We build positioning axes and gearheads and sell them with our own 200 V drives. We buy the motors for them today, and want an AC servo motor of our own for the 1 kW size.

1. Volume: 20,000 a year. No holding brake.
2. Output: 1 kW at 3,000 rpm, 3.18 N m rated, 9.5 N m peak, 5,000 rpm at most. The drive gives 7.2 A rms continuously and 30 A crest. At top speed the motor may induce no more than 165 V between lines.
3. Quick, smooth moves: rotor inertia up to 2 kg cm², cogging up to 2% of rated torque, peak to peak.
4. Mounting: 90 mm square flange, 80 h7 pilot 3 mm high, four M6 cap screws on a 100 mm circle, put in from the motor's side. Shaft 19 h6, 55 mm long, for a 6 mm key.
5. Shaft loads: 392 N radial at mid-shaft with 147 N axial either way; 20,000 h of bearing life at 3,000 rpm.
6. Room: 200 mm behind the mounting face and 110 mm above the shaft's axis, the motor's receptacles included, cable plugs not. Mass up to 5 kg.
7. Surroundings: 0 to 40 °C, body to IP65. The shaft end may face a gearbox's oil.
8. Cables: MIL-DTL-5015 shell size 20 receptacles, box mounting, one with 4 pins for power and one with 17 for position. The drive supplies 5 V and reads position over one RS-485 pair: 10,000 counts a turn, index and commutation.
9. The position sensor must be replaceable with the motor still on the machine.
10. Works cost: 140 dollars or less.

We have presses, winding, moulding, turning, milling, grinding, board assembly and a paint line. Foundries, forges, extruders, spring makers, sinterers and magnet and bearing suppliers are close by.

## Design

**What the numbers ask**

1. *Load cases.* 3.18 N m at 3,000 rpm is 999 W. I set the front bearing's middle 14 mm behind the mounting face and the rear one's at 119.5 mm. The 392 N acts 41.5 mm ahead of the front bearing, so that bearing carries 392 × 147 / 105.5 = 546 N and the rear one 154 N.

**Torque without inertia**

2. *A slim, long rotor.* Torque grows with diameter squared times length, inertia with the fourth power times length. I take a 42.4 mm stator bore and a 70 mm stack. The magnets give 0.60 kg cm², their steel core 0.64, the balance rings 0.15, the shaft about 0.33, and the bearings' inner rings, band and small parts about 0.1, so 1.8 in all. A bore a quarter larger with a shorter stack gives the same torque, but raises magnets and core alone from 1.24 to 1.94, and the whole rotor passes 2.

3. *Magnets on the surface.* Sixteen neodymium arcs, about 3 mm thick, stand in two rows of eight. A 0.3 mm aramid band over them leaves a running gap of (42.4 − 41.6) / 2 = 0.4 mm.

4. *Cogging.* Twelve slots and eight poles cog every 360 / 24 = 15°. A moulded cage turns one row 7.5° against the other, so that the two rows' cogging cancels. Skewing the stack instead would tilt every slot and spoil straight, ordered winding.

**Copper into a small stator**

5. *Twelve separate teeth.* In a one-piece stator the wire would have to enter through slot mouths of about 1.6 mm, too narrow for a winding nozzle that lays 1.05 mm enamelled wire. Separate teeth are wound from outside and then closed into a ring by tongue and groove. They also nest in the strip without a punched-out bore, which helps the cost.

6. *Turns.* Each tooth has 21 turns, and four coils in series make a phase. I estimate 0.48 N m per ampere: 6.6 A at rated torque, about 20.5 A rms (29 A crest) at peak, and, with warm magnets, 148 V between lines at 5,000 rpm. Neodymium gains about 0.11% per kelvin as it cools, so 80 K colder means about 161 V. A phase has 14.7 m of 1 mm wire, 0.45 Ω hot, so rated copper loss is 3 × 6.6² × 0.45 = 59 W.

**A body that cools, grips and leaves room for M6 screws**

7. *Extruded housing.* A die casting would need some 3 mm of draft on each side over 113 mm, and a costlier die. An extrusion in 6063-T6 has no draft and brings its ribs with it. Its section is a cross, because the M6 heads sit in the corners; they clear it by 0.6 mm.

8. *Stator fit.* The stator is shrunk in with 0.08 to 0.14 mm. At 100 °C the aluminium gives back 80 × 11.5e-6 × 80 = 0.07 mm, which nearly uses up the smallest grip. A 3 mm pin therefore keys the stator: 9.5 N m at 40 mm radius is 238 N, or 34 MPa in shear.

9. *Ends.* Flange and rear bracket are A380 die castings with turned spigots and O-rings. Four M4 tie bolts on a 47 mm radius hold flange, housing and bracket together. The rear bearing's load bends the housing and pulls up to about 180 N on each of two bolts, against 4 kN of preload. At 100 °C the aluminium's growth adds about 1.8 kN, and the sum of 5.8 kN passes the 5.1 kN proof load of class 8.8; the bolts must be class 10.9, which isn't in the model yet.

**Shaft, bearings and oil**

10. *Front bearing.* A 6204 is held both ways. A pull goes from the shaft's collar to the flange's shoulder. A push goes through a circlip to a retainer plate on three M3 screws. With 147 N axial and 60 N from the rear spring, the equivalent load is about 700 N; (12,800 / 700)³ million turns is some 34,000 h. A 6004 would reach only about 15,000 h.

11. *Rear bearing.* A 6202 slides in the bracket against a 60 N wave washer, since the housing grows about 0.1 mm more than the shaft.

12. *Shaft.* C45, ground. At the circlip groove, 19 mm across, bending is 392 × 34.5 = 13.5 N m, or 20 MPa; a notch factor of 3 makes it 60, against some 250 in fatigue. The oil seal's open side faces outward, toward the gearbox. Its lip runs at 5.2 m/s, and I choose fluoro rubber. The track must be hardened, which the model doesn't call for yet.

**Keeping the code disc steady**

13. *An encoder with its own bearings.* 2,500 lines at 17.5 mm radius are 0.044 mm apart, and the glass disc runs 0.4 mm from its detector. Carried by the motor's bearings, the disc would drift by about 0.1 mm with heat. Two preloaded 6801 bearings hold it instead. A 0.3 mm spring plate stops the encoder's base from turning but lets it follow the shaft.

14. *Setting zero.* The hub turns freely on the shaft's stub until its M4 screw is tightened. Two flats, 7 mm across, stand out behind the main board for a spanner.

**Getting the wires out dry**

15. *Receptacles.* One stands on a cast power box, the other on the encoder cap. Metal stops reach through every flat gasket and set its squeeze from 1.0 to 0.8 mm. The power box's stops are bare and also earth it. A ring-shaped board joins the 24 coil ends, and three leads rise from it through a slot in the housing.

**Making**

- Housing: extruded, sawn; registers and stator seat bored in one chucking.
- Flange, bracket, cap, power box, encoder base: die cast, then machined at joints, seats and holes.
- Laminations, retainer, encoder mount: stamped.
- Insulators, cage, ring cover, dust ring: moulded.
- Shaft, rotor core, balance rings, encoder hub: turned.
- Tie bolts: cold headed, threads rolled.
- Gaskets: pressed or die-cut.
- Bought: bearings, seal, O-rings, magnets, disc, lamp, receptacles, small screws.

**Assembly and service**

1. Insulate and wind the teeth, close and weld the ring, push in the phase separators.
2. Put the pin in the housing, heat it to about 160 °C and slide the stator in to its shoulder.
3. Feed the leads out, solder the connection ring, pour the resin, fit the ring cover.
4. Build the rotor, band, magnetise and balance it; press it into the flange's bearing and fit the circlip.
5. Join rotor, housing and bracket with the tie bolts; press in the oil seal.
6. Fit earth lug, power box and receptacle.
7. Fit the encoder, hold the rotor with direct current, set the zero, plug in the leads and close the cap.

For service, four screws from behind free the cap. Slack in the signal leads lets it stand 70 mm back while the plug is pulled. The tie bolts' heads lie in the mounting face, so bearing work means taking the motor off.

**Check against the brief**

- Torque, current and 165 V: estimated at 6.6 of 7.2 A, 29 of 30 A crest and 148 V warm, 161 V cold; to be tested. The peak current has only about 1 A to spare. A field calculation must settle turns and tooth width before release.
- 5,000 rpm, and winding temperature at 40 °C: to be tested. There is no temperature sensor; the drive must work out the heat from the current.
- Inertia: met, about 1.8 of 2 kg cm².
- Cogging: estimated at 0.02 N m against 0.064, without end effects; to be tested.
- Mounting: sizes met: 90 mm flange, 80 mm pilot 3 mm high, 6.6 mm holes on 100 mm, shaft 19 × 55 mm with a 6 mm key. The pilot's h7 and the shaft's h6 must still join the model's tolerances. The bracket's corners reach 0.2 mm into the M6 heads' straight path, so the screws go in from the side, ahead of the bracket.
- Shaft loads and life: met by calculation, 34,000 h at the front bearing against 20,000; its grease life is to be tested.
- Room: met, 175 of 200 mm behind the face and 98.6 of 110 mm above the axis.
- Mass: met, about 4.5 of 5 kg: rotor 1.15, stator iron and winding 1.6, housing, flange and bracket 1.0, the rest 0.7.
- IP65 and oil: to be tested.
- Receptacles: met, shell size 20 with 4 and 17 pins. 10,000 counts read over RS-485: 833,000 edges a second at top speed; to be tested, with the disc's index and commutation tracks.
- Encoder replaced in place: met, as the screws that hold it face the rear, but the zero must be set again.
- Cost: not costed. Separate teeth, the extruded housing and standard ball bearings serve it. Prices and cycle times at 20,000 a year must be summed against 140 dollars before release.
- Weak spot: the stator's grip when hot, which is why the pin is there. The smallest grip is gone at about 107 °C, so the housing's highest temperature must be worked out, and the grip raised if it comes near.

design.py (build123d, millimetres) builds the pieces and their assembly, and ends with product, the parts list, where each made piece names the folder of its shop programs. Its other words: bodies: what moves as one, the first standing still; joins: how the copies of a body hold; joints: a tree, each at 0 in the pose drawn; flexible: thin and springy; cables: drawn only; order: each copy with the way it comes from, and how far; show: about six seconds of the product at work; stands: false if it is held, hung or bolted down; mounted: what a wall, door or bench holds; in_place: wound, tied or threaded where it sits; yearly: how many are made in a year; spec: the ratings, loads, sizes and flows of such a product; drives: what moves each axis; tolerances: datums, sizes and fits that matter, by piece. Part 1 of 3:

FILE: design.py
"""AC servo motor, 1 kW, 90 mm flange, with optical encoder, keyway and oil seal.

Round pieces are built about z, with y up. A station (..._AT) is a distance behind the mounting face.
"""

import math
from functools import cache

from build123d import *


# ---- Shared sizes
HALF = 45  # half the square; also the axis' height over the floor
STOCK = 0.5  # left on cast faces that are machined
DRAFT, CORE_DRAFT, CAST_FILLET = 1.5, 3, 0.8  # die castings: outside, inside, and at the roots of ribs and bosses
LEAD_IN = 0.5  # chamfer of bores, spigots and seats
SLIP, CLOSE_PLAY, RING_PLAY = 0.05, 0.02, 0.015  # on the diameter: the disc on its boss, spigots and the encoder's seats, outer rings in H7
BEARING_GRIP, CORE_GRIP, STATOR_GRIP = 0.01, 0.04, 0.1  # on the diameter; the closed stator is gauged to 0.02 each way
BORE_BAND = [-0.02, 0]  # both bores of the housing, so that it still grips the stator when hot
GASKET_T, GASKET_GAP = 1, 0.8  # free and squeezed
SHELL_PAD_D, JOINT_PAD_D, PAD_PLAY = 4.6, 6, 0.4  # metal stops round the screws, which reach through each gasket and set its squeeze
M3_CLEAR, M4_CLEAR = 3.4, 4.5
M3_DEPTH, POST_THREAD_L = 8, 7  # blind threads
THREAD_PITCH = {2: 0.4, 2.5: 0.45, 3: 0.5, 4: 0.7}
HEADS = {("ISO4762", 3): (5.5, 3, 2.5), ("ISO4762", 4): (7, 4, 3), ("ISO7380", 3): (5.7, 1.65, 2), ("ISO7045", 2): (4, 1.6, 0), ("ISO7045", 2.5): (5, 2.1, 0), ("ISO7045", 3): (5.6, 2.4, 0)}  # across, high, key
POINT = 0.3  # a drill's point, in diameters

# ---- Front flange: mates with an 80 H7 register and four M6 on a circle of 100
EAR_T, FLANGE_T = 7, 10
OVER_CORNERS = 120
PILOT_D, PILOT_H = 80, 3
MOUNT_CIRCLE, MOUNT_HOLE = 100, 6.6
POCKET_IN, POCKET_OUT, POCKET_DEPTH, POCKET_SLOPE, FACE_RIB = 21.2, 37.2, 2, 20, 7.5
TIE_X, TIE_Y, TIE_SOCKET = 24, 40.5, 2.2
TIE_LENGTH, TIE_SHANK, TIE_THREAD_L = 125, 3.55, 14  # M4, rolled on a shank of the pitch diameter
NOTCH_W, NOTCH_DEPTH, NOTCH_MOUTH = 8.8, 5, 1.2
FLANGE_WEB_AT, FRONT_HUB_D, HUB_CORE_R, HUB_CORE_D = 3, 55, 20.8, 3.4
RIM_CORE_R, RIM_CORE_W, RIM_CORE_DEPTH, RIM_CORES = 41.7, 2.6, 6, ((0, 100), (90, 42), (180, 100), (270, 42))  # cast slots round the spigot: middle and span
SPIGOT_L, SPIGOT_WALL = 5, 3
CORD, GROOVE_DEPTH, GROOVE_W, GROOVE_LAND = 1.5, 1.15, 2.1, 1.2  # O-rings on both spigots
WEB_RIB, BOSS_D = 2.5, 7  # inner ribs and M3 bosses

# ---- Housing
HOUSING_L = 113
ARM, TUBE_R = 29.4, 44.5  # half the width of the cross; the tube that the ribs stand on
PANEL, SIDE_GROOVE, SIDE_PITCH, SIDE_GROOVES = 12.3, 4.2, 5.7, 3
WALL_GROOVES, WALL_GROOVE, WALL_GROOVE_DEPTH = (38.2, 41.6), 2.2, 1.2
TOP_GROOVE_X, TOP_GROOVE, TOP_GROOVE_DEPTH = 20.5, 2.2, 0.8
FRONT_REGISTER, EXTRUDED_BORE = 79, 78
RELIEF_D, RELIEF_W = 80.5, 1  # lets the stator's sharp edge seat on its shoulder
LEAD_SLOT, LEAD_SLOT_R, LEAD_SLOT_AT, BUSH_WALL, BUSH_L = (17, 8), 3, 107.5, 1, 4.5
LAND, LAND_R, LAND_AT, LAND_DEPTH = (31, 25), 6, 95.5, 0.3  # milled and masked from paint: the earth lug and the box bear on bare metal
EARTH_AT, EARTH_LUG_T, EARTH_REACH, EARTH_RISE = 88, 0.8, 5.5, 9  # a ring lug, bent upright
STATOR_PIN, STATOR_PIN_HEAD, STATOR_PIN_AT = (3, 6), (5.2, 1.8), 99  # goes in first, guides the stator into the hot housing and keys it
LOCK_WASHER = (4.1, 7, 1.2)  # DIN 7980
NAMEPLATE, NAMEPLATE_AT = (38, 49, 0.2), 40

# ---- Rear bracket and encoder cap
BRACKET_AT, BRACKET_T, BRACKET_ARM = FLANGE_T + HOUSING_L, 8, 30.2
BRACKET_WEB, REAR_HUB_D, SHAFT_HOLE = 3.5, 42, 14
REAR_SPIGOT_L = SPIGOT_L - STOCK  # faced, 1.2 clear of the ring cover
LUG_H, LUG_T, LUG_ARC, LUG_PLAY = 2.5, 2.5, 46, 0.4  # four arcs that centre the cap
CAP_AT = BRACKET_AT + BRACKET_T + GASKET_GAP
CAP_L, CAP_D, CAP_DRAFT, CAP_EDGE, CAP_BLEND = 175 - CAP_AT, 84, 1, 1.5, 2
CAP_WALL, CAP_SCREW_R, CAP_FOOT, CAP_POCKET_D, CAP_BOSS_D = 3, 35, 7, 7.6, 9.6
ENCODER_BOX_W, ENCODER_BOX_TOP, ENCODER_SOCKET_Z = 41, 65, 22.5

# ---- Power box
BOX_AT, BOX_H, BOX_FOOT, BOX_CORNER = 97.5, 30, 7, 2.5
BOX_W, BOX_TOP_W, BOX_NOSE, BOX_TAIL, BOX_TOP_L = 41, 40, 30.5, 21.5, 42
BOX_FLOOR, BOX_WINDOW, BOX_SCREWS, NOSE_CORE_H = 4, (15, 28.5), (23, 10), 17
WELL, WELL_BOSS_R, WELL_DEPTH = 34, 3.3, 34  # the room under each receptacle; it leaves the gasket a land of 2

# ---- Receptacles: MIL-DTL-5015 shell size 20, box mounting, thread 1 1/4-18 UNEF
SHELL_FLANGE, SHELL_FLANGE_T, SHELL_HOLES, SHELL_HOLE = 38.1, 3.2, 29.4, 3.2
SHELL_THREAD, SHELL_NECK, SHELL_NECK_H, SHELL_H, SHELL_BLEND = 31.75, 30, 6, 22, 1.4
SHELL_BORE, SHELL_BACK_D, SHELL_BACK, CUP_L, PIN_TOP = 26, 28, 7, 4, 18
SHELL_GASKET, SHELL_GASKET_CORNER, SHELL_GASKET_HOLE = 40, 0.5, 31
CUP_WALL, SHRINK_WALL, SHRINK_L = 0.4, 0.4, 7  # solder cups, and the sleeves over the live ones
POWER_PIN_D, POWER_PINS = 2.4, [(6, 0), (0, 6), (-6, 0), (0, -6)]  # W, V, U and earth
SIGNAL_PIN_D, SIGNAL_RINGS = 1.6, [(0, 1), (4.8, 5), (9.6, 11)]  # radius and count of the 17 pins

# ---- Shaft: 19 h6 with a key to DIN 6885
SHAFT_D, SHAFT_OUT, TIP_CHAMFER, CENTRE_HOLE = 19, 55, 0.8, (2.5, 5.3, 5)
KEY_W, KEY_L, KEYWAY_L, KEYWAY_DEPTH = 6, 42, 45, 3.5
KEYWAY_W = KEY_W - 0.02  # P9
STEP_AT = -4
SEAL_D, SEAL_W = 35, 7
SEAL_TRACK, SEAL_TRACK_END, RAMP = 19.9, 2, 20  # 20 h11 for a seal to DIN 3760, low in the band so that the bearing passes clear of it; angle of its lead-in
FRONT_BEARING, FRONT_BEARING_AT = (20, 47, 14), 7  # 6204
REAR_BEARING, REAR_BEARING_AT = (15, 35, 11), 114  # 6202
FRONT_CLIP = dict(groove=19, t=1.2, lug=4, back=2.6, hole=2, wide=4, gap=3.6)  # DIN 471 20 x 1.2
CLIP_PLAY = 0.1
WAVE_OD, WAVE_ID, WAVE_T, WAVE_H = 34.6, 29, 0.4, 1.7  # 3.8 high when free, 60 N as fitted
COLLAR_D, CORE_SEAT_D, REAR_SHOULDER_D = 27, 24, 19
STUB_D, STUB_L, STUB_THREAD_L = 8, 9, 8  # carries the encoder
RETAINER_T, RETAINER_D, RETAINER_SCREW_R, RETAINER_EAR = 2, 56, 28.5, 5
RETAINER_PILOT_H, RETAINER_PILOT_T, RETAINER_PLAY = 1.3, 3.5, 0.15  # a lip on three ribs centres it by its ears
RETAINER_NIP, OUTER_RING_FACE = 0.2, 41  # the narrowest bearing still stands proud of its hub; bore of what bears on its outer ring

# ---- Stator and rotor: 12 slots, 8 poles
TEETH, POLES = 12, 8
STACK_AT, STACK_L, SHEET = 35, 70, 0.5
STATOR_D, STATOR_BORE = 80, 42.4
TOOTH_W, SHOE_W, SHOE_BACK, YOKE_FACE, TONGUE_R, TONGUE_AT = 6.5, 9.4, 22.3, 35, 0.7, 38.1
BACK_NOTCH_W, BACK_NOTCH_AT = 3.3, 38.4  # holds a tooth on the winder, and takes the stator's pin
LINER, LINER_DRAFT, LINER_PLAY, STACK_PLAY, LINER_END = 0.8, 1, 0.1, 0.25, 8.5
LINER_INNER, LINER_OUTER = 5.7, 8.8  # reach of the insulator's two cheeks
CLIP_T, CLIP_FINGER, CLIP_REACH = 1.05, 0.8, 1.3  # the clips that hold a coil's two ends
RING_PEG_D, RING_PEG_X, RING_PEG_Y = 1.6, 2.8, 34  # each tooth has a peg for the connection ring
ENAMEL = 0.025  # on the magnet wire
WIRE_D, WIRE_PITCH, OUTER_TURN, CROSSOVER = 1, 1.08, 33.55, 1.1  # a turn that skips a place arches higher by the crossover
LAYERS = ((9, 0), (0, 6), (4, 0))  # 21 turns; the first and last place of each layer, counted from the yoke
SEPARATOR, SEPARATOR_IN = (13, 84, 0.25), 22.5  # between the two phases in each slot
RING_D, RING_BORE, BOARD_T, COIL_HOLE, COIL_TAIL = 77.6, 44.8, 1.6, 1.35, 0.8  # connection ring
COVER_D, COVER_BORE, COVER_RIB_R, COVER_WALL, COVER_T, COVER_ROOM, COVER_SKIRT = 79.8, 42.6, 28, 0.9, 1, 1.2, 4  # over the ring's solder joints
LEAD_D, LEAD_HOLE, LEAD_PITCH, LEAD_Y = 2, 1.6, 5.6, 36.6
CORE_D, MAGNET_D, MAGNET_L, MAGNET_ARC, MAGNET_ROWS, BAND_T, BOND = 35, 41, 35, 40, 2, 0.3, 0.03
MAGNET_PLAY = 0.25  # between each row and its balance ring
SKEW = 360 / math.lcm(TEETH, POLES) / MAGNET_ROWS  # the rows stand half a cog apart, so that their cogging cancels
CAGE_T, CAGE_PLAY, CAGE_FINGER = 1, 0.1, (2.5, 1.45, 7)  # spaces the magnets and sets the skew
BALANCE_D, BALANCE_T = 40, 4

# ---- Encoder
ENCODER_D, BASE_AT, BASE_T, BASE_HUB_D, BASE_HUB_L = 56, 146, 4, 27, 11.5  # the base's rear face is its datum
BASE_LIP_D, BASE_BOSS_D, BASE_BOSS_L, BASE_RECESS = 19, 6, 8, (14, 25, 1)
ENCODER_BEARING = (12, 21, 5)  # two 6801
PRELOAD_GAP = 0.5  # between the two, so that their inner rings can be drawn together
HUB_CLIP = dict(groove=11.5, t=1, lug=3.3, back=1.8, hole=1.7, wide=3.4, gap=3.3)  # DIN 471 12 x 1
HUB_AT, HUB_L, HUB_SHOULDER, HUB_FLANGE_D, HUB_FLANGE_T, HUB_BOSS_L = 132, 32, 14.5, 21, 1.5, 2.5
HUB_NECK_D, HUB_FLATS, HUB_FLATS_L = 8.2, 7, 4  # stands out behind the main board, for a 7 mm spanner
DISC_AT, DISC_D, DISC_T, TRACK_R = 148.3, 39, 1, 17.5
POST_H, SPRING_T, SPRING_W, SPRING_BORE = 4, 0.3, 37, 30  # the mount and its posts on the bracket
SPRING_EAR_R, SPRING_SCREW_R, SPRING_PAD_D, SPRING_SLOT = 32, 19, 7, 4.6
SPRING_ARM_W, SPRING_SLIT, OUTER_ARM_L, INNER_ARM_L = 0.8, 1, 29, 28
DUST_RING_H, DUST_WALL, DUST_BOSS_D, DUST_SCREW_R, DUST_SCREW_HOLE = 11, 1.5, 6.6, 24.5, 2.7
SPACER_D = 4.5  # brass sleeves in the dust ring take the screws' load
PEG_D, PEG_L, PEG_R, PEG_BOSS_D, PEG_PLAY = 2, 1.5, 25.2, 3.6, 0.1
LAMP_D, LAMP_H, LAMP_FLANGE, LAMP_LENS, LAMP_LEADS = 4.7, 6, (5.4, 1), (4, 0.9), 2.54  # TO-46 can with a collimating lens, on an insulating pad
LAMP_SEAT_D, LAMP_SEAT_H = 7.4, 5.5
DETECTOR_T, DETECTOR_IN, DETECTOR_OUT, DETECTOR_ARC = 1, 12.5, 26.2, 50
DETECTOR_SCREW_R, DETECTOR_SCREW_ANGLE, DETECTOR_HOLE = 23.2, 42, 2.2
HEADER_XY, HEADER_PITCH, HEADER_HOLE, HEADER_PIN = (21.2, -8.5), 1.27, 0.65, 0.4  # 2 x 5
HEADER_BAR, HEADER_SOCKET_H, HEADER_REACH = (3.3, 6.5, 2.5), 4.3, 3
SOCKET_Y, SOCKET_PITCH, SOCKET_HOLE, SOCKET_WAYS = 19, 2, 0.75, 5  # JST PH, side entry
SOCKET_BODY, PLUG_BODY, PLUG_OUT = (11.9, 7.6, 4.8), (10.6, 6.8, 3.6), 2
SLACK_AT, SLACK_L, SLACK_R = 145, 17, 4.4  # the loops in the signal leads
DRIVER_HOLE, LAMP_HOLE = 9, 0.7  # in the main board

# ---- Worked out
PITCH_ANGLE = 360 / TEETH
SHEETS = round(STACK_L / SHEET)
STACK_MIDDLE, STACK_END = STACK_AT + STACK_L / 2, STACK_AT + STACK_L
RING_AT = STACK_END + LINER_END
CORE_L = MAGNET_ROWS * (MAGNET_L + MAGNET_PLAY) + CAGE_T
CORE_AT, CORE_END = STACK_MIDDLE - CORE_L / 2, STACK_MIDDLE + CORE_L / 2
RETAINER_AT = FRONT_BEARING_AT + FRONT_BEARING[2]
WAVE_AT = REAR_BEARING_AT + REAR_BEARING[2]
SPRING_AT = BRACKET_AT + BRACKET_T + POST_H
MAIN_BOARD_AT = BASE_AT + DUST_RING_H
SHAFT_END = HUB_AT + STUB_L
ENCODER_SOCKET_AT = CAP_AT + ENCODER_SOCKET_Z
BOX_Y, LAND_Y = HALF + GASKET_GAP, HALF - LAND_DEPTH
BOX_PAD_H = BOX_Y - LAND_Y


def polar(radius, angle):
    return radius * math.cos(math.radians(angle)), radius * math.sin(math.radians(angle))


def turned(x, y, angle):
    return polar(math.hypot(x, y), math.degrees(math.atan2(y, x)) + angle)


def lean(height, angle):
    return height * math.tan(math.radians(angle))


def four(x, y):
    return [(x, y), (-x, y), (-x, -y), (x, -y)]


def all_round(quarter):
    """The corners of an outline that is symmetric about both axes, from those of its first quarter."""
    half = [*quarter, *((-x, *rest) for x, *rest in reversed(quarter))]
    return [*half, *((x, -y, *rest) for x, y, *rest in reversed(half))]


TIE_BOLTS = four(TIE_X, TIE_Y)
MOUNT_HOLES = four(*polar(MOUNT_CIRCLE / 2, 45))
CAP_SCREWS = four(*polar(CAP_SCREW_R, 45))
SHELL_SCREWS = four(SHELL_HOLES / 2, SHELL_HOLES / 2)
FLOOR_SCREWS = four(BOX_SCREWS[0] / 2, BOX_SCREWS[1] / 2)
RETAINER_ANGLES = (90, 210, 330)
RETAINER_SCREWS = [polar(RETAINER_SCREW_R, angle) for angle in RETAINER_ANGLES]
EAR_SCREWS = [(SPRING_EAR_R, 0), (-SPRING_EAR_R, 0)]
SPRING_SCREWS = [(0, SPRING_SCREW_R), (0, -SPRING_SCREW_R)]
DUST_SCREWS = [polar(DUST_SCREW_R, angle) for angle in (60, 180, 300)]
PEGS = [polar(PEG_R, angle) for angle in (130, 240)]
DETECTOR_SCREWS = [polar(DETECTOR_SCREW_R, side * DETECTOR_SCREW_ANGLE) for side in (1, -1)]
HEADER_PINS = [(HEADER_XY[0] + (column - 0.5) * HEADER_PITCH, HEADER_XY[1] + (2 - row) * HEADER_PITCH) for row in range(5) for column in range(2)]
SOCKET_PINS = [((SOCKET_WAYS // 2 - way) * SOCKET_PITCH, SOCKET_Y) for way in range(SOCKET_WAYS)]
LAMP_PINS = [(TRACK_R + side * LAMP_LEADS / 2, 0) for side in (-1, 1)]
LEAD_PINS = [(side * LEAD_PITCH, LEAD_Y) for side in (1, 0, -1)]  # U, V, W
SIGNAL_PINS = [polar(radius, 90 + 360 * k / count) for radius, count in SIGNAL_RINGS for k in range(count)]
TOOTH_ANGLES = [k * PITCH_ANGLE for k in range(TEETH)]
SLOT_ANGLES = [angle + PITCH_ANGLE / 2 for angle in TOOTH_ANGLES]
RING_PEGS = [turned(-RING_PEG_X, RING_PEG_Y, angle) for angle in TOOTH_ANGLES]
BOTTOM, TOP = (Align.CENTER, Align.CENTER, Align.MIN), (Align.CENTER, Align.CENTER, Align.MAX)


def outline(corners, plane=Plane.XY):
    """A sketch through corners (x, y) or (x, y, radius)."""
    with BuildSketch(plane) as sketch:
        with BuildLine():
            FilletPolyline([corner[:2] for corner in corners], radius=[(*corner, 0)[2] for corner in corners], close=True)
        make_face()
    return sketch.sketch


def half_section(*corners):
    """A sketch through (radius, z), to revolve about z."""
    return outline(corners, Plane.XZ)


def level(builder, z):
    """The edges of the flat faces that lie at z."""
    return builder.faces().filter_by(Plane.XY).filter_by_position(Axis.Z, z - 0.01, z + 0.01).edges()


def is_corner(builder, vertex):
    """Whether two edges of a sketch meet there at an angle."""
    ways = [edge % end for edge in builder.edges() for end in (0, 1) if (edge @ end - Vector(vertex)).length < 0.001]
    return ways[0].cross(ways[1]).length > 0.1


def blind_hole(size, thread):
    """A tapped hole that runs down from z = 0: the thread, and the tap drill three pitches deeper."""
    core, depth = size - THREAD_PITCH[size], thread + 3 * THREAD_PITCH[size]
    with BuildPart() as hole:
        revolve(half_section((0, 0), (size / 2, 0), (size / 2, -thread), (core / 2, -thread), (core / 2, -depth), (0, -depth - POINT * core)), Axis.Z)
    return hole.part


def cross(arm):
    """The body's outline without its grooves: four arms, with the tube between them."""
    meet = math.sqrt((TUBE_R + arm - ARM) ** 2 - arm**2)
    return all_round([(HALF, arm, 0.8), (meet, arm, 2), (arm, meet, 2), (arm, HALF, 0.8)])


def spigot(bore, face, way, length=SPIGOT_L):
    """(radius, z) of a turned spigot with its O-ring groove, from the joint face to the tip."""
    top, root = (bore - CLOSE_PLAY) / 2, bore / 2 - GROOVE_DEPTH
    steps = [(top, 0), (top, GROOVE_LAND), (root, GROOVE_LAND), (root, GROOVE_LAND + GROOVE_W), (top, GROOVE_LAND + GROOVE_W), (top, length - LEAD_IN), (top - LEAD_IN, length)]
    return [(radius, face + way * z) for radius, z in steps]


# ---- Front flange
FRONT_HUB_END = RETAINER_AT - RETAINER_NIP
SEAL_FLOOR_AT = SEAL_W - PILOT_H
RETAINER_PILOT_R, RETAINER_PILOT_END = RETAINER_SCREW_R + RETAINER_EAR + RETAINER_PLAY, FRONT_HUB_END + RETAINER_PILOT_H
RETAINER_PILOT = [(RETAINER_PILOT_R + LEAD_IN, RETAINER_PILOT_END), (RETAINER_PILOT_R, RETAINER_PILOT_END - LEAD_IN), (RETAINER_PILOT_R, FRONT_HUB_END)]
PILOT_PROFILE = [(PILOT_D / 2 - 0.3, -PILOT_H), (PILOT_D / 2, 0.3 - PILOT_H), (PILOT_D / 2, 0)]
SEAL_BORE = [(SEAL_D / 2 + 0.3, -PILOT_H), (SEAL_D / 2, 0.8 - PILOT_H), (SEAL_D / 2, SEAL_FLOOR_AT), (SEAL_D / 2 - 1.5, SEAL_FLOOR_AT)]
FRONT_BORE_R = (FRONT_BEARING[1] + RING_PLAY) / 2
FRONT_BORE = [(FRONT_BORE_R + LEAD_IN, FRONT_HUB_END), (FRONT_BORE_R, FRONT_HUB_END - LEAD_IN), (FRONT_BORE_R, FRONT_BEARING_AT), (SEAL_BORE[-1][0], FRONT_BEARING_AT)]


@cache
def flange_casting():
    clip = OVER_CORNERS / math.sqrt(2) - HALF
    inner, hub, bore, seal = FRONT_REGISTER / 2 - SPIGOT_WALL, FRONT_HUB_D / 2, FRONT_BEARING[1] / 2 - 0.3, SEAL_D / 2 - 0.3
    spigot_end, hub_end, relief = FLANGE_T + SPIGOT_L, RETAINER_AT + STOCK, FRONT_BEARING_AT - 0.6
    with BuildPart() as casting:
        extrude(outline(all_round([(HALF, clip, 1), (clip, HALF, 1)]), Plane.XY.offset(EAR_T)), EAR_T + STOCK, dir=(0, 0, -1), taper=DRAFT)
        extrude(outline(cross(ARM), Plane.XY.offset(EAR_T)), FLANGE_T + STOCK - EAR_T, taper=CORE_DRAFT)
        with Locations((0, 0, -PILOT_H)):
            Cone(PILOT_D / 2 + 0.4, PILOT_D / 2 + 0.6, PILOT_H, align=BOTTOM)
        with Locations((0, 0, FLANGE_T)):
            Cone(FRONT_REGISTER / 2 + 0.6, FRONT_REGISTER / 2 + 0.3, SPIGOT_L, align=BOTTOM)
        # four pockets in the pilot leave the rim, the seal's boss and the diagonal ribs
        with BuildSketch(Plane.XY.offset(-PILOT_H)) as pockets:
            Circle(POCKET_OUT)
            Circle(POCKET_IN, mode=Mode.SUBTRACT)
            for angle in (45, -45):
                Rectangle(PILOT_D, FACE_RIB, angle, mode=Mode.SUBTRACT)
            fillet(pockets.vertices(), 1.8)
        extrude(amount=POCKET_DEPTH, taper=POCKET_SLOPE, mode=Mode.SUBTRACT)
        mouths = [edge for wire in casting.faces().sort_by(Axis.Z)[0].inner_wires() for edge in wire.edges()]
        fillet([*level(casting, POCKET_DEPTH - PILOT_H), *mouths], 0.9)
        # open notches for the heads of the tie bolts
        for side in (1, -1):
            with BuildSketch(Plane.XY.offset(-STOCK)) as notches:
                with Locations([(x, side * (TIE_Y + NOTCH_W / 2)) for x in (TIE_X, -TIE_X)]):
                    SlotCenterToCenter(NOTCH_W, NOTCH_W, 90)
            extrude(amount=NOTCH_DEPTH + STOCK, taper=CORE_DRAFT, mode=Mode.SUBTRACT)
        upright_edges = [edge for edge in casting.edges() if abs((edge % 0.5).Z) > 0.9 and abs(edge.center().Y) > HALF - 1]
        fillet([edge for edge in upright_edges if abs(abs(edge.center().X) - TIE_X) < NOTCH_W / 2 + 0.1], NOTCH_MOUTH)
        # the back is hollow round the bearing's hub
        revolve(half_section((inner, spigot_end), (inner - lean(spigot_end - FLANGE_WEB_AT, CORE_DRAFT), FLANGE_WEB_AT, 1.5), (hub + lean(spigot_end - FLANGE_WEB_AT, CORE_DRAFT), FLANGE_WEB_AT, 1.5), (hub, spigot_end)), Axis.Z, mode=Mode.SUBTRACT)
        with BuildSketch(Plane.XY.offset(FLANGE_T + STOCK)):
            for middle, span in RIM_CORES:
                with BuildLine(mode=Mode.PRIVATE):
                    arc = CenterArc((0, 0), RIM_CORE_R, middle - span / 2, span)
                SlotArc(arc, RIM_CORE_W)
        extrude(amount=-RIM_CORE_DEPTH, taper=CORE_DRAFT, mode=Mode.SUBTRACT)
        with Locations((0, 0, spigot_end)):
            Cone(hub, hub - lean(hub_end - spigot_end, CORE_DRAFT), hub_end - spigot_end, align=BOTTOM)
        with BuildSketch(Plane.XY.offset(FLANGE_WEB_AT)):
            with PolarLocations(RETAINER_SCREW_R, 3, RETAINER_ANGLES[0]):
                Circle(BOSS_D / 2 + lean(hub_end - FLANGE_WEB_AT, 2))
        extrude(amount=hub_end - FLANGE_WEB_AT, taper=2)
        with BuildSketch(Plane.XY.offset(FLANGE_WEB_AT)):
            with PolarLocations((hub + inner) / 2, 3, RETAINER_ANGLES[0] + 60):
                Rectangle(inner - hub + 3, WEB_RIB + 0.5)
        extrude(amount=FLANGE_T - FLANGE_WEB_AT, taper=CORE_DRAFT)
        # the ribs at the three bosses rise to the retainer's pilot
        rise = RETAINER_PILOT_END + STOCK - FLANGE_WEB_AT
        with BuildSketch(Plane.XY.offset(FLANGE_WEB_AT)):
            with PolarLocations(RETAINER_PILOT_R, 3, RETAINER_ANGLES[0]):
                Rectangle(2 * (RETAINER_PILOT_T + lean(rise, 2)), WEB_RIB + 2 * lean(rise, 2))
        extrude(amount=rise, taper=2)
        revolve(half_section((0, -PILOT_H), (seal, -PILOT_H), (seal - 0.35, SEAL_FLOOR_AT - STOCK), (seal - 1.6, SEAL_FLOOR_AT - STOCK), (seal - 1.8, relief), (OUTER_RING_FACE / 2 - 0.1, relief),
                             (OUTER_RING_FACE / 2, FRONT_BEARING_AT + STOCK), (bore - 0.6, FRONT_BEARING_AT + STOCK), (bore, hub_end), (0, hub_end)), Axis.Z, mode=Mode.SUBTRACT)
        with BuildSketch(Plane.XY.offset(FRONT_BEARING_AT + STOCK)):
            with PolarLocations(HUB_CORE_R, 8):
                Circle(HUB_CORE_D / 2)
        extrude(amount=FLANGE_WEB_AT - FRONT_BEARING_AT - STOCK, taper=CORE_DRAFT, mode=Mode.SUBTRACT)
        fillet(level(casting, FLANGE_WEB_AT), CAST_FILLET)
    return casting.part


def make_front_flange():
    with BuildPart() as flange:
        add(flange_casting())
        revolve(half_section(*PILOT_PROFILE, (OVER_CORNERS, 0), (OVER_CORNERS, -PILOT_H)), Axis.Z, mode=Mode.SUBTRACT)
        revolve(half_section(*spigot(FRONT_REGISTER, FLANGE_T, 1), (OVER_CORNERS, FLANGE_T + SPIGOT_L), (OVER_CORNERS, FLANGE_T)), Axis.Z, mode=Mode.SUBTRACT)
        revolve(half_section((0, -PILOT_H), *SEAL_BORE, *FRONT_BORE[::-1], *RETAINER_PILOT[::-1], (HALF, RETAINER_PILOT_END), (HALF, RETAINER_PILOT_END + 1), (0, RETAINER_PILOT_END + 1)), Axis.Z, mode=Mode.SUBTRACT)
        with Locations(MOUNT_HOLES):
            Hole(MOUNT_HOLE / 2)
        with Locations(TIE_BOLTS):
            Hole(M4_CLEAR / 2)
        with Locations([(x, y, FRONT_HUB_END) for x, y in RETAINER_SCREWS]):
            add(blind_hole(3, M3_DEPTH), mode=Mode.SUBTRACT)
    return flange.part


# ---- Housing
HOUSING_BORE = [(STATOR_D / 2 + LEAD_IN, HOUSING_L), (STATOR_D / 2, HOUSING_L - 1), (STATOR_D / 2, STACK_AT - FLANGE_T), (FRONT_REGISTER / 2, STACK_AT - FLANGE_T), (FRONT_REGISTER / 2, 1), (FRONT_REGISTER / 2 + LEAD_IN, 0)]


def housing_section():
    """Corners of the extrusion; the underside repeats the top"""
    tube = lambda y: math.sqrt(TUBE_R**2 - y**2)
    quarter = []
    for low in (PANEL + k * SIDE_PITCH for k in range(SIDE_GROOVES)):
        high = low + SIDE_GROOVE
        quarter += [(HALF, low, 0.5), (tube(low), low, 0.6), (tube(high), high, 0.6), (HALF, high, 0.5)]
    quarter += [(HALF, ARM, 0.5), (tube(ARM), ARM, 2), (ARM, tube(ARM), 2)]
    for low in WALL_GROOVES:
        quarter += [(ARM, low, 0.4), (ARM - WALL_GROOVE_DEPTH, low, 0.5), (ARM - WALL_GROOVE_DEPTH, low + WALL_GROOVE, 0.5), (ARM, low + WALL_GROOVE, 0.4)]
    far, floor = TOP_GROOVE_X + TOP_GROOVE, HALF - TOP_GROOVE_DEPTH
    return all_round(quarter + [(ARM, HALF, 0.5), (far, HALF, 0.4), (far - 0.4, floor, 0.4), (TOP_GROOVE_X + 0.4, floor, 0.4), (TOP_GROOVE_X, HALF, 0.4)])


def make_housing():
    top = Plane.ZX.offset(HALF)
    with BuildPart() as housing:
        extrude(outline(housing_section()), HOUSING_L)
        revolve(half_section((0, HOUSING_L), *HOUSING_BORE, (0, 0)), Axis.Z, mode=Mode.SUBTRACT)
        with Locations((0, 0, STACK_AT - FLANGE_T)):
            Cylinder(RELIEF_D / 2, RELIEF_W, align=BOTTOM, mode=Mode.SUBTRACT)
        with Locations(TIE_BOLTS):
            Hole(M4_CLEAR / 2)
        # under the power box: the leads' slot, four M3 for the box, one M4 for earth and the stator's pin
        with BuildSketch(top):
            with Locations((LEAD_SLOT_AT - FLANGE_T, 0)):
                RectangleRounded(*LEAD_SLOT[::-1], LEAD_SLOT_R)
            with Locations([(BOX_AT - FLANGE_T + y, x) for x, y in FLOOR_SCREWS]):
                Circle(3 / 2)
            with Locations((EARTH_AT - FLANGE_T, 0)):
                Circle(4 / 2)
            with Locations((STATOR_PIN_AT - FLANGE_T, 0)):
                Circle(STATOR_PIN[0] / 2)
        extrude(amount=-HALF / 2, mode=Mode.SUBTRACT)
        with BuildSketch(top):
            with Locations((LAND_AT - FLANGE_T, 0)):
                RectangleRounded(*LAND[::-1], LAND_R)
        extrude(amount=-LAND_DEPTH, mode=Mode.SUBTRACT)
    return housing.part


def make_tie_bolt():
    across, high, key = HEADS["ISO4762", 4]
    run_out = TIE_THREAD_L - TIE_LENGTH
    with BuildPart() as bolt:
        revolve(half_section((0, -TIE_LENGTH), (4 / 2, -TIE_LENGTH), (4 / 2, run_out), (TIE_SHANK / 2, run_out), (TIE_SHANK / 2, 0, 0.2), (across / 2, 0), (across / 2, high, 0.4), (0, high)), Axis.Z)
        with BuildSketch(Plane.XY.offset(high)):
            RegularPolygon(key / 2, 6, major_radius=False)
        extrude(amount=-TIE_SOCKET, mode=Mode.SUBTRACT)
    return bolt.part


def make_nameplate():
    with BuildPart() as plate:
        with BuildSketch():
            RectangleRounded(*NAMEPLATE[:2], 1.5)
        extrude(amount=NAMEPLATE[2])
    return plate.part


# ---- Rear bracket: z = 0 is its joint face
REAR_HUB_END, WAVE_SEAT = REAR_BEARING_AT - BRACKET_AT, WAVE_AT + WAVE_H - BRACKET_AT
REAR_BORE_R = (REAR_BEARING[1] + RING_PLAY) / 2
REAR_BORE = [(REAR_BORE_R + LEAD_IN, REAR_HUB_END), (REAR_BORE_R, REAR_HUB_END + LEAD_IN), (REAR_BORE_R, WAVE_SEAT), (0, WAVE_SEAT)]
BRACKET_PARTING = BRACKET_T - 1


@cache
def bracket_casting():
    inner, hub, bore, web = STATOR_D / 2 - SPIGOT_WALL, REAR_HUB_D / 2, REAR_BEARING[1] / 2 - 0.3, BRACKET_T - BRACKET_WEB
    lug = CAP_D / 2 - CAP_WALL - LUG_PLAY
    rim = outline(cross(BRACKET_ARM), Plane.XY.offset(BRACKET_PARTING))
    with BuildPart() as casting:
        extrude(rim, BRACKET_PARTING + STOCK, dir=(0, 0, -1), taper=DRAFT)
        extrude(rim, BRACKET_T - BRACKET_PARTING, taper=20)
        Cone(STATOR_D / 2 + 0.3, STATOR_D / 2 + 0.6, SPIGOT_L, align=TOP)
        # hollow toward the windings, with the bearing's hub, ribs and screw bosses
        Cone(hub - lean(-REAR_HUB_END, CORE_DRAFT), hub, -REAR_HUB_END, align=TOP)
        revolve(half_section((inner, -SPIGOT_L), (inner - lean(web + SPIGOT_L, CORE_DRAFT), web, 1.5), (hub + lean(web, CORE_DRAFT), web, 1.5), (hub - lean(SPIGOT_L, CORE_DRAFT), -SPIGOT_L)), Axis.Z, mode=Mode.SUBTRACT)
        with BuildSketch(Plane.XY.offset(web)):
            with PolarLocations((hub + inner) / 2, 8):
                Rectangle(inner - hub + 3, WEB_RIB + 0.5)
        extrude(amount=-web, taper=CORE_DRAFT)
        with BuildSketch(Plane.XY.offset(web)):
            with Locations(CAP_SCREWS):
                Circle(BOSS_D / 2 + 0.3)
        extrude(amount=-web - 3.5, taper=CORE_DRAFT)
        with BuildSketch(Plane.XY.offset(web)):
            with PolarLocations(SPRING_EAR_R + 1.5, 2):
                SlotOverall(BOSS_D + 3, BOSS_D)
        extrude(amount=0.5 - web, taper=CORE_DRAFT)
        revolve(half_section((0, REAR_HUB_END), (bore, REAR_HUB_END), (bore - 0.55, WAVE_SEAT - STOCK), (SHAFT_HOLE / 2 + 0.4, WAVE_SEAT - STOCK), (SHAFT_HOLE / 2, BRACKET_T), (0, BRACKET_T)), Axis.Z, mode=Mode.SUBTRACT)
        fillet(level(casting, web), CAST_FILLET)
        # behind: stops and arcs for the cap, and two posts for the encoder's mount
        with Locations([(x, y, BRACKET_T) for x, y in CAP_SCREWS]):
            Cone(JOINT_PAD_D / 2, JOINT_PAD_D / 2 - 0.1, GASKET_GAP, align=BOTTOM)
        arc = half_section((lug - LUG_T, BRACKET_T), (lug, BRACKET_T), (lug - 0.1, BRACKET_T + LUG_H, 0.6), (lug - LUG_T + 0.2, BRACKET_T + LUG_H, 0.6))
        for angle in range(0, 360, 90):
            revolve(arc.rotate(Axis.Z, angle - LUG_ARC / 2), Axis.Z, LUG_ARC)
        with BuildSketch(Plane.XY.offset(BRACKET_T)):
            with PolarLocations(SPRING_EAR_R + 1, 2):
                SlotOverall(BOSS_D + 2.5, BOSS_D + 0.5)
        extrude(amount=POST_H + STOCK, taper=CORE_DRAFT)
    return casting.part


def make_rear_bracket():
    with BuildPart() as bracket:
        add(bracket_casting())
        revolve(half_section(*spigot(STATOR_D, 0, -1, REAR_SPIGOT_L), (REAR_HUB_D / 2, -REAR_SPIGOT_L), (REAR_HUB_D / 2, REAR_HUB_END), (OVER_CORNERS, REAR_HUB_END), (OVER_CORNERS, 0)), Axis.Z, mode=Mode.SUBTRACT)
        revolve(half_section((0, REAR_HUB_END), *REAR_BORE), Axis.Z, mode=Mode.SUBTRACT)
        with Locations((0, 0, BRACKET_T + POST_H)):
            Cylinder(HALF, 1, align=BOTTOM, mode=Mode.SUBTRACT)
        with Locations(TIE_BOLTS):
            Hole(4 / 2)
        with Locations([(x, y, BRACKET_T + GASKET_GAP) for x, y in CAP_SCREWS]):
            add(blind_hole(3, M3_DEPTH), mode=Mode.SUBTRACT)
        with Locations([(x, y, BRACKET_T + POST_H) for x, y in EAR_SCREWS]):
            add(blind_hole(3, POST_THREAD_L), mode=Mode.SUBTRACT)
    return bracket.part


# ---- Boxes
def well(plane):
    """The room under a receptacle: a square, less the bosses of its four screws"""
    with BuildSketch(plane) as room:
        Rectangle(WELL, WELL)
        with Locations(SHELL_SCREWS):
            Circle(WELL_BOSS_R, mode=Mode.SUBTRACT)
        fillet([v for v in room.vertices() if max(abs(v.X), abs(v.Y)) > WELL / 2 - 0.01 and abs(v.Y) > 1], 1.2)
    return room.sketch


def shell_pads(plane, stock=0):
    """The four stops on which a receptacle's flange bears; wet with thread locker, their faces also seal its screws"""
    with BuildSketch(plane) as pads:
        with Locations(SHELL_SCREWS):
            Circle(SHELL_PAD_D / 2 + stock)
    return pads.sketch


def box_pads(plane, stock=0):
    """The two stops on which the power box stands"""
    with BuildSketch(plane) as pads:
        with GridLocations(BOX_SCREWS[0], 0, 2, 1):
            SlotCenterToCenter(BOX_SCREWS[1], JOINT_PAD_D + 2 * stock, 90)
    return pads.sketch


def box_outline(width, nose, tail, plane=Plane.XY):
    return outline([(width / 2, -nose, BOX_CORNER), (width / 2, tail, BOX_CORNER), (-width / 2, tail, BOX_CORNER), (-width / 2, -nose, BOX_CORNER)], plane)


@cache
def box_casting():
    """z = 0 is the underside, on the receptacle's axis; the nose points to -y."""
    taper = lambda z: (BOX_W - BOX_TOP_W) / 2 * z / BOX_H
    slope = (BOX_NOSE - BOX_TOP_L / 2) / (BOX_H - BOX_FOOT)
    rows = [(-STOCK, BOX_NOSE + 0.2), (BOX_FOOT, BOX_NOSE), (BOX_H + STOCK, BOX_TOP_L / 2 - slope * STOCK)]
    front, rear = BOX_NOSE - CAP_WALL, WELL / 2 + 1.7
    with BuildPart() as nose_core:
        with BuildSketch(Plane.XY.offset(-STOCK)):
            with Locations((0, -(front + rear) / 2)):
                RectangleRounded(WELL, front - rear, 1.5)
        extrude(amount=NOSE_CORE_H, taper=2)
        split(bisect_by=Plane((0, -front, BOX_FOOT - 1), z_dir=(0, 1, -slope)))
    with BuildPart() as casting:
        loft([box_outline(BOX_W - 2 * taper(z), nose, BOX_TAIL - taper(z), Plane.XY.offset(z)) for z, nose in rows], ruled=True)
        extrude(well(Plane.XY.offset(BOX_H + STOCK)), BOX_H + STOCK - BOX_FLOOR, dir=(0, 0, -1), taper=DRAFT, mode=Mode.SUBTRACT)
        fillet(level(casting, BOX_FLOOR), CAST_FILLET)
        # a window in the floor for the leads and the earth screw; the nose is cored from below
        with BuildSketch(Plane.XY.offset(BOX_FLOOR)):
            RectangleRounded(*BOX_WINDOW, 3)
        extrude(amount=-BOX_FLOOR - STOCK, taper=5, mode=Mode.SUBTRACT)
        add(nose_core.part, mode=Mode.SUBTRACT)
        extrude(box_pads(Plane.XY.offset(-STOCK), STOCK), BOX_PAD_H, dir=(0, 0, -1), taper=10)
        extrude(shell_pads(Plane.XY.offset(BOX_H + STOCK), STOCK), GASKET_GAP, dir=(0, 0, 1), taper=10)
    return casting.part


def make_power_box():
    """All six stops are masked from paint: they earth the box to the housing, and the receptacle's plated shell to the box."""
    with BuildPart() as box:
        add(box_casting())
        split(bisect_by=Plane.XY, keep=Keep.TOP)
        split(bisect_by=Plane.XY.offset(BOX_H), keep=Keep.BOTTOM)
        extrude(box_pads(Plane.XY), BOX_PAD_H, dir=(0, 0, -1))
        extrude(shell_pads(Plane.XY.offset(BOX_H)), GASKET_GAP, dir=(0, 0, 1))
        with Locations(FLOOR_SCREWS):
            Hole(M3_CLEAR / 2)
        with Locations([(x, y, BOX_H + GASKET_GAP) for x, y in SHELL_SCREWS]):
            add(blind_hole(3, M3_DEPTH), mode=Mode.SUBTRACT)
    return box.part


ENCODER_BOX_FRONT = 2 * ENCODER_SOCKET_Z - CAP_L
CAP_PARTING = ENCODER_BOX_FRONT + BOX_CORNER


def cap_top(stock=0):
    """The encoder box's top face, with its origin on the receptacle's axis."""
    return Plane((0, ENCODER_BOX_TOP + stock, ENCODER_SOCKET_Z), x_dir=(-1, 0, 0), z_dir=(0, 1, 0))


def cap_mouth(plane=Plane.XY):
    """The cup's inside at its rim, with the bosses of its four screws"""
    inner = CAP_D / 2 - CAP_WALL
    with BuildSketch(plane) as mouth:
        Circle(inner)
        with Locations(CAP_SCREWS):
            Circle(CAP_BOSS_D / 2, mode=Mode.SUBTRACT)
        fillet([v for v in mouth.vertices() if abs(v.Y) > 1 and abs(math.hypot(v.X, v.Y) - inner) < 0.01], 2.6)
    return mouth.sketch


@cache
def cap_casting():
    """z = 0 is the rim; the die parts where the box's front corners end."""
    rim, half = CAP_D / 2, ENCODER_BOX_W / 2
    with BuildPart() as casting:
        with BuildSketch(Plane.XY.offset(CAP_PARTING)) as section:
            Circle(rim)
            Rectangle(ENCODER_BOX_W, CAP_D, align=(Align.CENTER, Align.MIN))
            fillet([v for v in section.vertices() if 1 < v.Y < rim], CAP_BLEND)
        extrude(amount=CAP_L - CAP_PARTING, taper=CAP_DRAFT)
        split(bisect_by=cap_top(STOCK), keep=Keep.BOTTOM)
        fillet(casting.edges().group_by(Axis.Z)[-1].filter_by_position(Axis.Y, -CAP_D, ENCODER_BOX_TOP), CAP_EDGE)
        with Locations((0, 0, CAP_PARTING)):
            Cone(rim - 0.1, rim, CAP_PARTING + STOCK, align=TOP)
        side = [(half, CAP_PARTING), (half - 0.05, ENCODER_BOX_FRONT, BOX_CORNER - 0.1)]
        extrude(outline([*side, *((-x, *rest) for x, *rest in side[::-1])], Plane.XZ), ENCODER_BOX_TOP + STOCK, dir=(0, 1, 0))
        extrude(cap_mouth(Plane.XY.offset(-STOCK)), CAP_L - CAP_WALL + STOCK, taper=DRAFT, mode=Mode.SUBTRACT)
        fillet(level(casting, CAP_L - CAP_WALL), CAST_FILLET)
        extrude(well(cap_top(STOCK)), WELL_DEPTH, dir=(0, -1, 0), taper=DRAFT, mode=Mode.SUBTRACT)
        extrude(shell_pads(cap_top(STOCK), STOCK), GASKET_GAP, dir=(0, 1, 0), taper=10)
        # the bosses are cored from behind, down to the screws' seats
        with BuildSketch(Plane.XY.offset(CAP_L)):
            with Locations(CAP_SCREWS):
                Circle(CAP_POCKET_D / 2)
        extrude(amount=CAP_FOOT - CAP_L, taper=CAP_DRAFT, mode=Mode.SUBTRACT)
    return casting.part


def make_encoder_cap():
    with BuildPart() as cap:
        add(cap_casting())
        split(bisect_by=Plane.XY, keep=Keep.TOP)
        split(bisect_by=cap_top(), keep=Keep.BOTTOM)
        extrude(shell_pads(cap_top()), GASKET_GAP, dir=(0, 1, 0))
        with Locations(CAP_SCREWS):
            Hole(M3_CLEAR / 2)
        with Locations(cap_top(GASKET_GAP)):
            with Locations(SHELL_SCREWS):
                add(blind_hole(3, M3_DEPTH), mode=Mode.SUBTRACT)
    return cap.part


# ---- Gaskets
def make_box_gasket():
    """With a bush that lines the leads' slot, and a window for the earth screw, the stator's pin and the box's stops"""
    slot = (0, LEAD_SLOT_AT - BOX_AT)
    with BuildPart() as gasket:
        with BuildSketch():
            add(box_outline(BOX_W, BOX_NOSE, BOX_TAIL))
            with Locations((0, BOX_SCREWS[1] / 2 - PAD_PLAY)):
                RectangleRounded(BOX_SCREWS[0], (BOX_WINDOW[1] + BOX_SCREWS[1]) / 2, 2, align=(Align.CENTER, Align.MAX), mode=Mode.SUBTRACT)
            add(box_pads(Plane.XY, PAD_PLAY / 2), mode=Mode.SUBTRACT)
        extrude(amount=GASKET_T)
        with BuildSketch():
            with Locations(slot):
                RectangleRounded(*LEAD_SLOT, LEAD_SLOT_R)
        extrude(amount=-BUSH_L, taper=1)
        with BuildSketch(Plane.XY.offset(GASKET_T)):
            with Locations(slot):
                RectangleRounded(*(side - 2 * BUSH_WALL for side in LEAD_SLOT), LEAD_SLOT_R - BUSH_WALL)
        extrude(amount=-GASKET_T - BUSH_L, taper=1, mode=Mode.SUBTRACT)
    return gasket.part


def make_receptacle_gasket():
    with BuildPart() as gasket:
        with BuildSketch():
            RectangleRounded(SHELL_GASKET, SHELL_GASKET, SHELL_GASKET_CORNER)
            Circle(SHELL_GASKET_HOLE / 2, mode=Mode.SUBTRACT)
            add(shell_pads(Plane.XY, PAD_PLAY / 2), mode=Mode.SUBTRACT)
        extrude(amount=GASKET_T)
    return gasket.part


def make_cap_gasket():
    with BuildPart() as gasket:
        with BuildSketch():
            Circle(CAP_D / 2 + 0.1)
            add(cap_mouth(), mode=Mode.SUBTRACT)
            with Locations(CAP_SCREWS):
                Circle((JOINT_PAD_D + PAD_PLAY) / 2, mode=Mode.SUBTRACT)
        extrude(amount=GASKET_T)
    return gasket.part


# ---- Rotor
FRONT_SEAT, CORE_SEAT, REAR_SEAT = FRONT_BEARING[0] + BEARING_GRIP, CORE_SEAT_D + CORE_GRIP, REAR_BEARING[0] + BEARING_GRIP
FRONT_GROOVE = (FRONT_BEARING_AT - FRONT_CLIP["t"] - CLIP_PLAY, FRONT_BEARING_AT)
# (diameter, the station where it ends): output, seal track, front bearing, collar, rotor, shoulder, rear bearing, neck, encoder stub
SHAFT_STEPS = [(SHAFT_D, STEP_AT), (SEAL_TRACK, SEAL_TRACK_END), (FRONT_SEAT, RETAINER_AT), (COLLAR_D, CORE_AT - BALANCE_T), (CORE_SEAT, CORE_END + BALANCE_T + 1), (REAR_SHOULDER_D, REAR_BEARING_AT),
               (REAR_SEAT, WAVE_AT + 1), (ENCODER_BEARING[0], HUB_AT), (STUB_D - CLOSE_PLAY, SHAFT_END)]


def shaft_profile(steps=SHAFT_STEPS):
    """(radius, z) from the tip to the stub's end, with a chamfer on each outer corner and a ramp up each small step."""
    points = [(steps[0][0] / 2 - TIP_CHAMFER, -SHAFT_OUT), (steps[0][0] / 2, TIP_CHAMFER - SHAFT_OUT)]
    for (d, z), (after, _) in zip(steps, [*steps[1:], (None, None)]):
        step = abs(d - (after or 0)) / 2
        edge = LEAD_IN if step > 1 else step
        if after and after > d:
            points += [(d / 2, z), (after / 2 - edge, z), (after / 2, z + (LEAD_IN if step > 1 else lean(step, 90 - RAMP)))]
        else:
            points += [(d / 2, z - LEAD_IN), (d / 2 - edge, z), *([(after / 2, z)] if after else [])]
    return [point for k, point in enumerate(points) if k == 0 or math.dist(point, points[k - 1]) > 0.001]

def make_shaft():
    drill, mouth, depth = CENTRE_HOLE
    with BuildPart() as shaft:
        revolve(half_section((0, -SHAFT_OUT), *shaft_profile(), (0, SHAFT_END)), Axis.Z)
        revolve(half_section(*((r, z) for r, z in zip((FRONT_CLIP["groove"] / 2,) * 2, FRONT_GROOVE)), *((COLLAR_D, z) for z in FRONT_GROOVE[::-1])), Axis.Z, mode=Mode.SUBTRACT)
        revolve(half_section((0, -SHAFT_OUT), (mouth / 2, -SHAFT_OUT), (drill / 2, lean((mouth - drill) / 2, 60) - SHAFT_OUT), (drill / 2, depth - SHAFT_OUT), (0, depth + POINT * drill - SHAFT_OUT)), Axis.Z, mode=Mode.SUBTRACT)
        with BuildSketch(Plane.ZX.offset(SHAFT_D / 2)):
            with Locations((-SHAFT_OUT, 0)):
                SlotOverall(2 * KEYWAY_L, KEYWAY_W)
        extrude(amount=-KEYWAY_DEPTH, mode=Mode.SUBTRACT)
        with Locations((0, 0, SHAFT_END)):
            add(blind_hole(4, STUB_THREAD_L), mode=Mode.SUBTRACT)
            Cone(0, mouth / 2, lean(mouth / 2, 60), align=TOP, mode=Mode.SUBTRACT)
    return shaft.part


def sleeve(bore, outside, length, edge):
    """Half section of a turned ring with its four edges broken."""
    r, big = bore / 2, outside / 2
    return half_section((r + edge, 0), (big - edge, 0), (big, edge), (big, length - edge), (big - edge, length), (r + edge, length), (r, length - edge), (r, edge))


def make_rotor_core():
    with BuildPart() as core:
        revolve(sleeve(CORE_SEAT_D, CORE_D, CORE_L, LEAD_IN), Axis.Z)
    return core.part


def make_balance_ring():
    with BuildPart() as ring:
        revolve(sleeve(CORE_SEAT_D, BALANCE_D, BALANCE_T, LEAD_IN), Axis.Z)
    return ring.part


def make_magnet():
    with BuildPart() as magnet:
        revolve(half_section((CORE_D / 2 + BOND, 0), (MAGNET_D / 2, 0), (MAGNET_D / 2, MAGNET_L), (CORE_D / 2 + BOND, MAGNET_L)), Axis.Z, MAGNET_ARC)
    return magnet.part


def make_magnet_cage():
    """A ring between the two rows, with a finger in each gap between magnets; z = 0 is its front face."""
    inner, (high, wide, long) = (CORE_D + CAGE_PLAY) / 2, CAGE_FINGER
    with BuildPart() as cage:
        Cylinder(MAGNET_D / 2 - CAGE_PLAY, CAGE_T, align=BOTTOM)
        Hole(inner)
        for face, way in ((0, -1), (CAGE_T, 1)):
            with BuildSketch(Plane.XY.offset(face)):
                with PolarLocations(inner + CAGE_PLAY + high / 2, POLES, 180 / POLES + way * SKEW / 2):
                    Rectangle(high, wide)
            extrude(amount=way * long, taper=0.6)
    return cage.part


def make_banding():
    with BuildPart() as band:
        Cylinder(MAGNET_D / 2 + BAND_T, CORE_L, align=BOTTOM)
        Hole(MAGNET_D / 2 + 0.01)
    return band.part


def make_bearing_retainer():
    with BuildPart() as retainer:
        with BuildSketch() as flat:
            Circle(RETAINER_D / 2)
            with Locations(RETAINER_SCREWS):
                Circle(RETAINER_EAR)
            fillet([v for v in flat.vertices() if abs(v.Y) > 1 and abs(math.hypot(v.X, v.Y) - RETAINER_D / 2) < 0.01], 3)
            Circle(OUTER_RING_FACE / 2, mode=Mode.SUBTRACT)
            with Locations(RETAINER_SCREWS):
                Circle(M3_CLEAR / 2, mode=Mode.SUBTRACT)
        extrude(amount=RETAINER_T)
    return retainer.part


# ---- Stator: a tooth lies along +y
def make_stator_lamination():
    outer, bore, half = (STATOR_D + STATOR_GRIP) / 2, STATOR_BORE / 2, PITCH_ANGLE / 2
    side = [polar(outer, 90 - half), (lean(YOKE_FACE, half), YOKE_FACE), (TOOTH_W / 2, YOKE_FACE), (TOOTH_W / 2, SHOE_BACK), (SHOE_W / 2, SHOE_BACK), (SHOE_W / 2, math.sqrt(bore**2 - SHOE_W**2 / 4))]
    other = [(-x, y) for x, y in side]
    with BuildPart() as lamination:
        with BuildSketch():
            with BuildLine():
                Polyline(side)
                ThreePointArc(side[-1], (0, bore), other[-1])
                Polyline(other)
                ThreePointArc(other[0], (0, outer), side[0])
            make_face()
            with Locations(polar(TONGUE_AT, 90 - half)):
                Circle(TONGUE_R - 0.02)
            with Locations(polar(TONGUE_AT, 90 + half)):
                Circle(TONGUE_R, mode=Mode.SUBTRACT)
            with Locations((0, STATOR_D / 2)):
                RectangleRounded(BACK_NOTCH_W, STATOR_D - 2 * BACK_NOTCH_AT, 0.3, mode=Mode.SUBTRACT)
        extrude(amount=SHEET)
    return lamination.part


WEB_FACE = TOOTH_W / 2 + LINER


def cheek(y, way, reach):
    """Section of one cheek of the insulator, which opens away from the coil: its root and tip on the iron's side, then on the coil's."""
    root = y - way * lean(WEB_FACE, LINER_DRAFT)
    return [(x, root + way * (lean(x, LINER_DRAFT) - t)) for x, t in ((0, 0), (reach, 0), (reach, LINER), (0, LINER))]


CHEEKS = [cheek(YOKE_FACE - LINER_PLAY, 1, LINER_OUTER), cheek(SHOE_BACK + LINER_PLAY, -1, LINER_INNER)]


def coil_legs():
    """(x, y) of each straight run of the wire, in the order of winding: from the shoe to the yoke, in again, and out."""
    legs = []
    for layer, (first, last) in enumerate(LAYERS):
        way = 1 if last > first else -1
        runs = [(side * (WEB_FACE + WIRE_PITCH * (layer + 0.5)), OUTER_TURN - k * WIRE_PITCH) for k in range(first, last + way, way) for side in (1, -1)]
        at_cheek = legs and legs[-1][1] == runs[0][1]  # there the wire climbs within one turn
        legs = legs[:-1] + runs[1:] if at_cheek else legs + runs
    return legs


def loop_end(leg, after):
    """How far from the stack's middle the half turn between two runs begins."""
    return STACK_L / 2 + CROSSOVER * (abs(leg[1] - after[1]) > 1.5 * WIRE_PITCH)


COIL_TAIL_END = STACK_L / 2 + LINER_END + BOARD_T + COIL_TAIL
COIL_START, COIL_FINISH = coil_legs()[0], coil_legs()[-1]
COIL_ENDS = [(turned(*COIL_START, angle), turned(*COIL_FINISH, angle)) for angle in TOOTH_ANGLES]  # in the connection ring
ENAMELLED_D = WIRE_D + 2 * ENAMEL


def insulator_ends(reach):
    """Seen along the tooth: what lies between the insulator's two drafted ends."""
    tip = STACK_L / 2 + LINER_END
    return outline([(0, -tip), (reach, lean(reach, LINER_DRAFT) - tip), (reach, tip - lean(reach, LINER_DRAFT)), (0, tip)], Plane.XZ)


def make_insulator_half():
    """Lies on one flank of a tooth and reaches round both its ends; z = 0 is the middle of the stack.

    The other flank's half is turned end for end, so the coil's start, its finish and the peg all stand at the rear.
    """
    end, tip = STACK_L / 2 + STACK_PLAY, STACK_L / 2 + LINER_END
    with BuildPart() as insulator:
        for corners in CHEEKS:
            extrude(outline(corners), tip, both=True)
        with BuildSketch(Plane.XZ.offset(-CHEEKS[1][0][1] - LINER / 2)):
            SlotCenterToCenter(STACK_L, 2 * WEB_FACE, 90)
            split(bisect_by=Plane.YZ)
        extrude(amount=CHEEKS[1][0][1] - CHEEKS[0][0][1] + LINER)
        # both round ends are cored from the joint face
        with BuildSketch(Plane.XZ.offset(-CHEEKS[1][0][1] - LINER)):
            SlotCenterToCenter(STACK_L, TOOTH_W, 90)
            Rectangle(TOOTH_W, 2 * (end + LINER + 2 * LINER_PLAY), mode=Mode.SUBTRACT)
        extrude(amount=CHEEKS[1][0][1] - CHEEKS[0][0][1] + 2 * LINER, mode=Mode.SUBTRACT)
        # the room for the stack
        extrude(outline([(0, -end - LINER_PLAY), (TOOTH_W / 2, -end), (TOOTH_W / 2, end), (0, end + LINER_PLAY)], Plane.XZ), HALF, dir=(0, 1, 0), mode=Mode.SUBTRACT)
        # a clip on the inner cheek takes the coil's start, one on the outer cheek its finish
        for (x, y), corners, way in ((COIL_START, CHEEKS[1], 1), (COIL_FINISH, CHEEKS[0], -1)):
            reach, root, edge = min(corners[1][0], abs(x) + CLIP_REACH), corners[0][1] + way * LINER / 2, y + way * (ENAMELLED_D / 2 + CLIP_FINGER)
            side = [(0, tip - CLIP_T), (reach, tip - CLIP_T + lean(reach, LINER_DRAFT / 2)), (reach, tip), (0, tip)]
            extrude(outline([(u, way * z) for u, z in side], Plane.XZ.offset(-root)), abs(edge - root), dir=(0, way, 0))
            with BuildSketch(Plane.XY.offset(way * tip)):
                with Locations((reach, y)):
                    SlotCenterToCenter(2 * (reach - abs(x)), ENAMELLED_D)
            extrude(amount=-way * 2 * CLIP_T, mode=Mode.SUBTRACT)
        extrude(insulator_ends(LINER_OUTER + 1), HALF, dir=(0, 1, 0), mode=Mode.INTERSECT)
        with Locations((RING_PEG_X, RING_PEG_Y, CLIP_T / 2 - tip)):
            Cylinder(RING_PEG_D / 2, CLIP_T / 2 + BOARD_T + COIL_TAIL + 0.2, align=TOP)
        chamfer(insulator.edges().group_by(Axis.Z)[0], 0.3)
    return insulator.part


def make_coil():
    legs, z = coil_legs(), COIL_TAIL_END
    with BuildPart() as coil:
        with BuildLine() as wire:
            for k, (leg, after) in enumerate(zip(legs, legs[1:])):
                way = 1 if k % 2 else -1
                Line((*leg, z), (*leg, z := way * loop_end(leg, after)))
                ThreePointArc((*leg, z), ((leg[0] + after[0]) / 2, (leg[1] + after[1]) / 2, z + way * math.dist(leg, after) / 2), (*after, z))
            Line((*legs[-1], z), (*legs[-1], COIL_TAIL_END))
        with BuildSketch(Plane.XY.offset(COIL_TAIL_END)):
            with Locations(legs[0]):
                Circle(ENAMELLED_D / 2)
        sweep(path=wire.wire())
    return coil.part


def make_phase_separator():
    with BuildPart() as separator:
        with BuildSketch():
            RectangleRounded(*SEPARATOR[:2], 1)
        extrude(amount=SEPARATOR[2])
    return separator.part
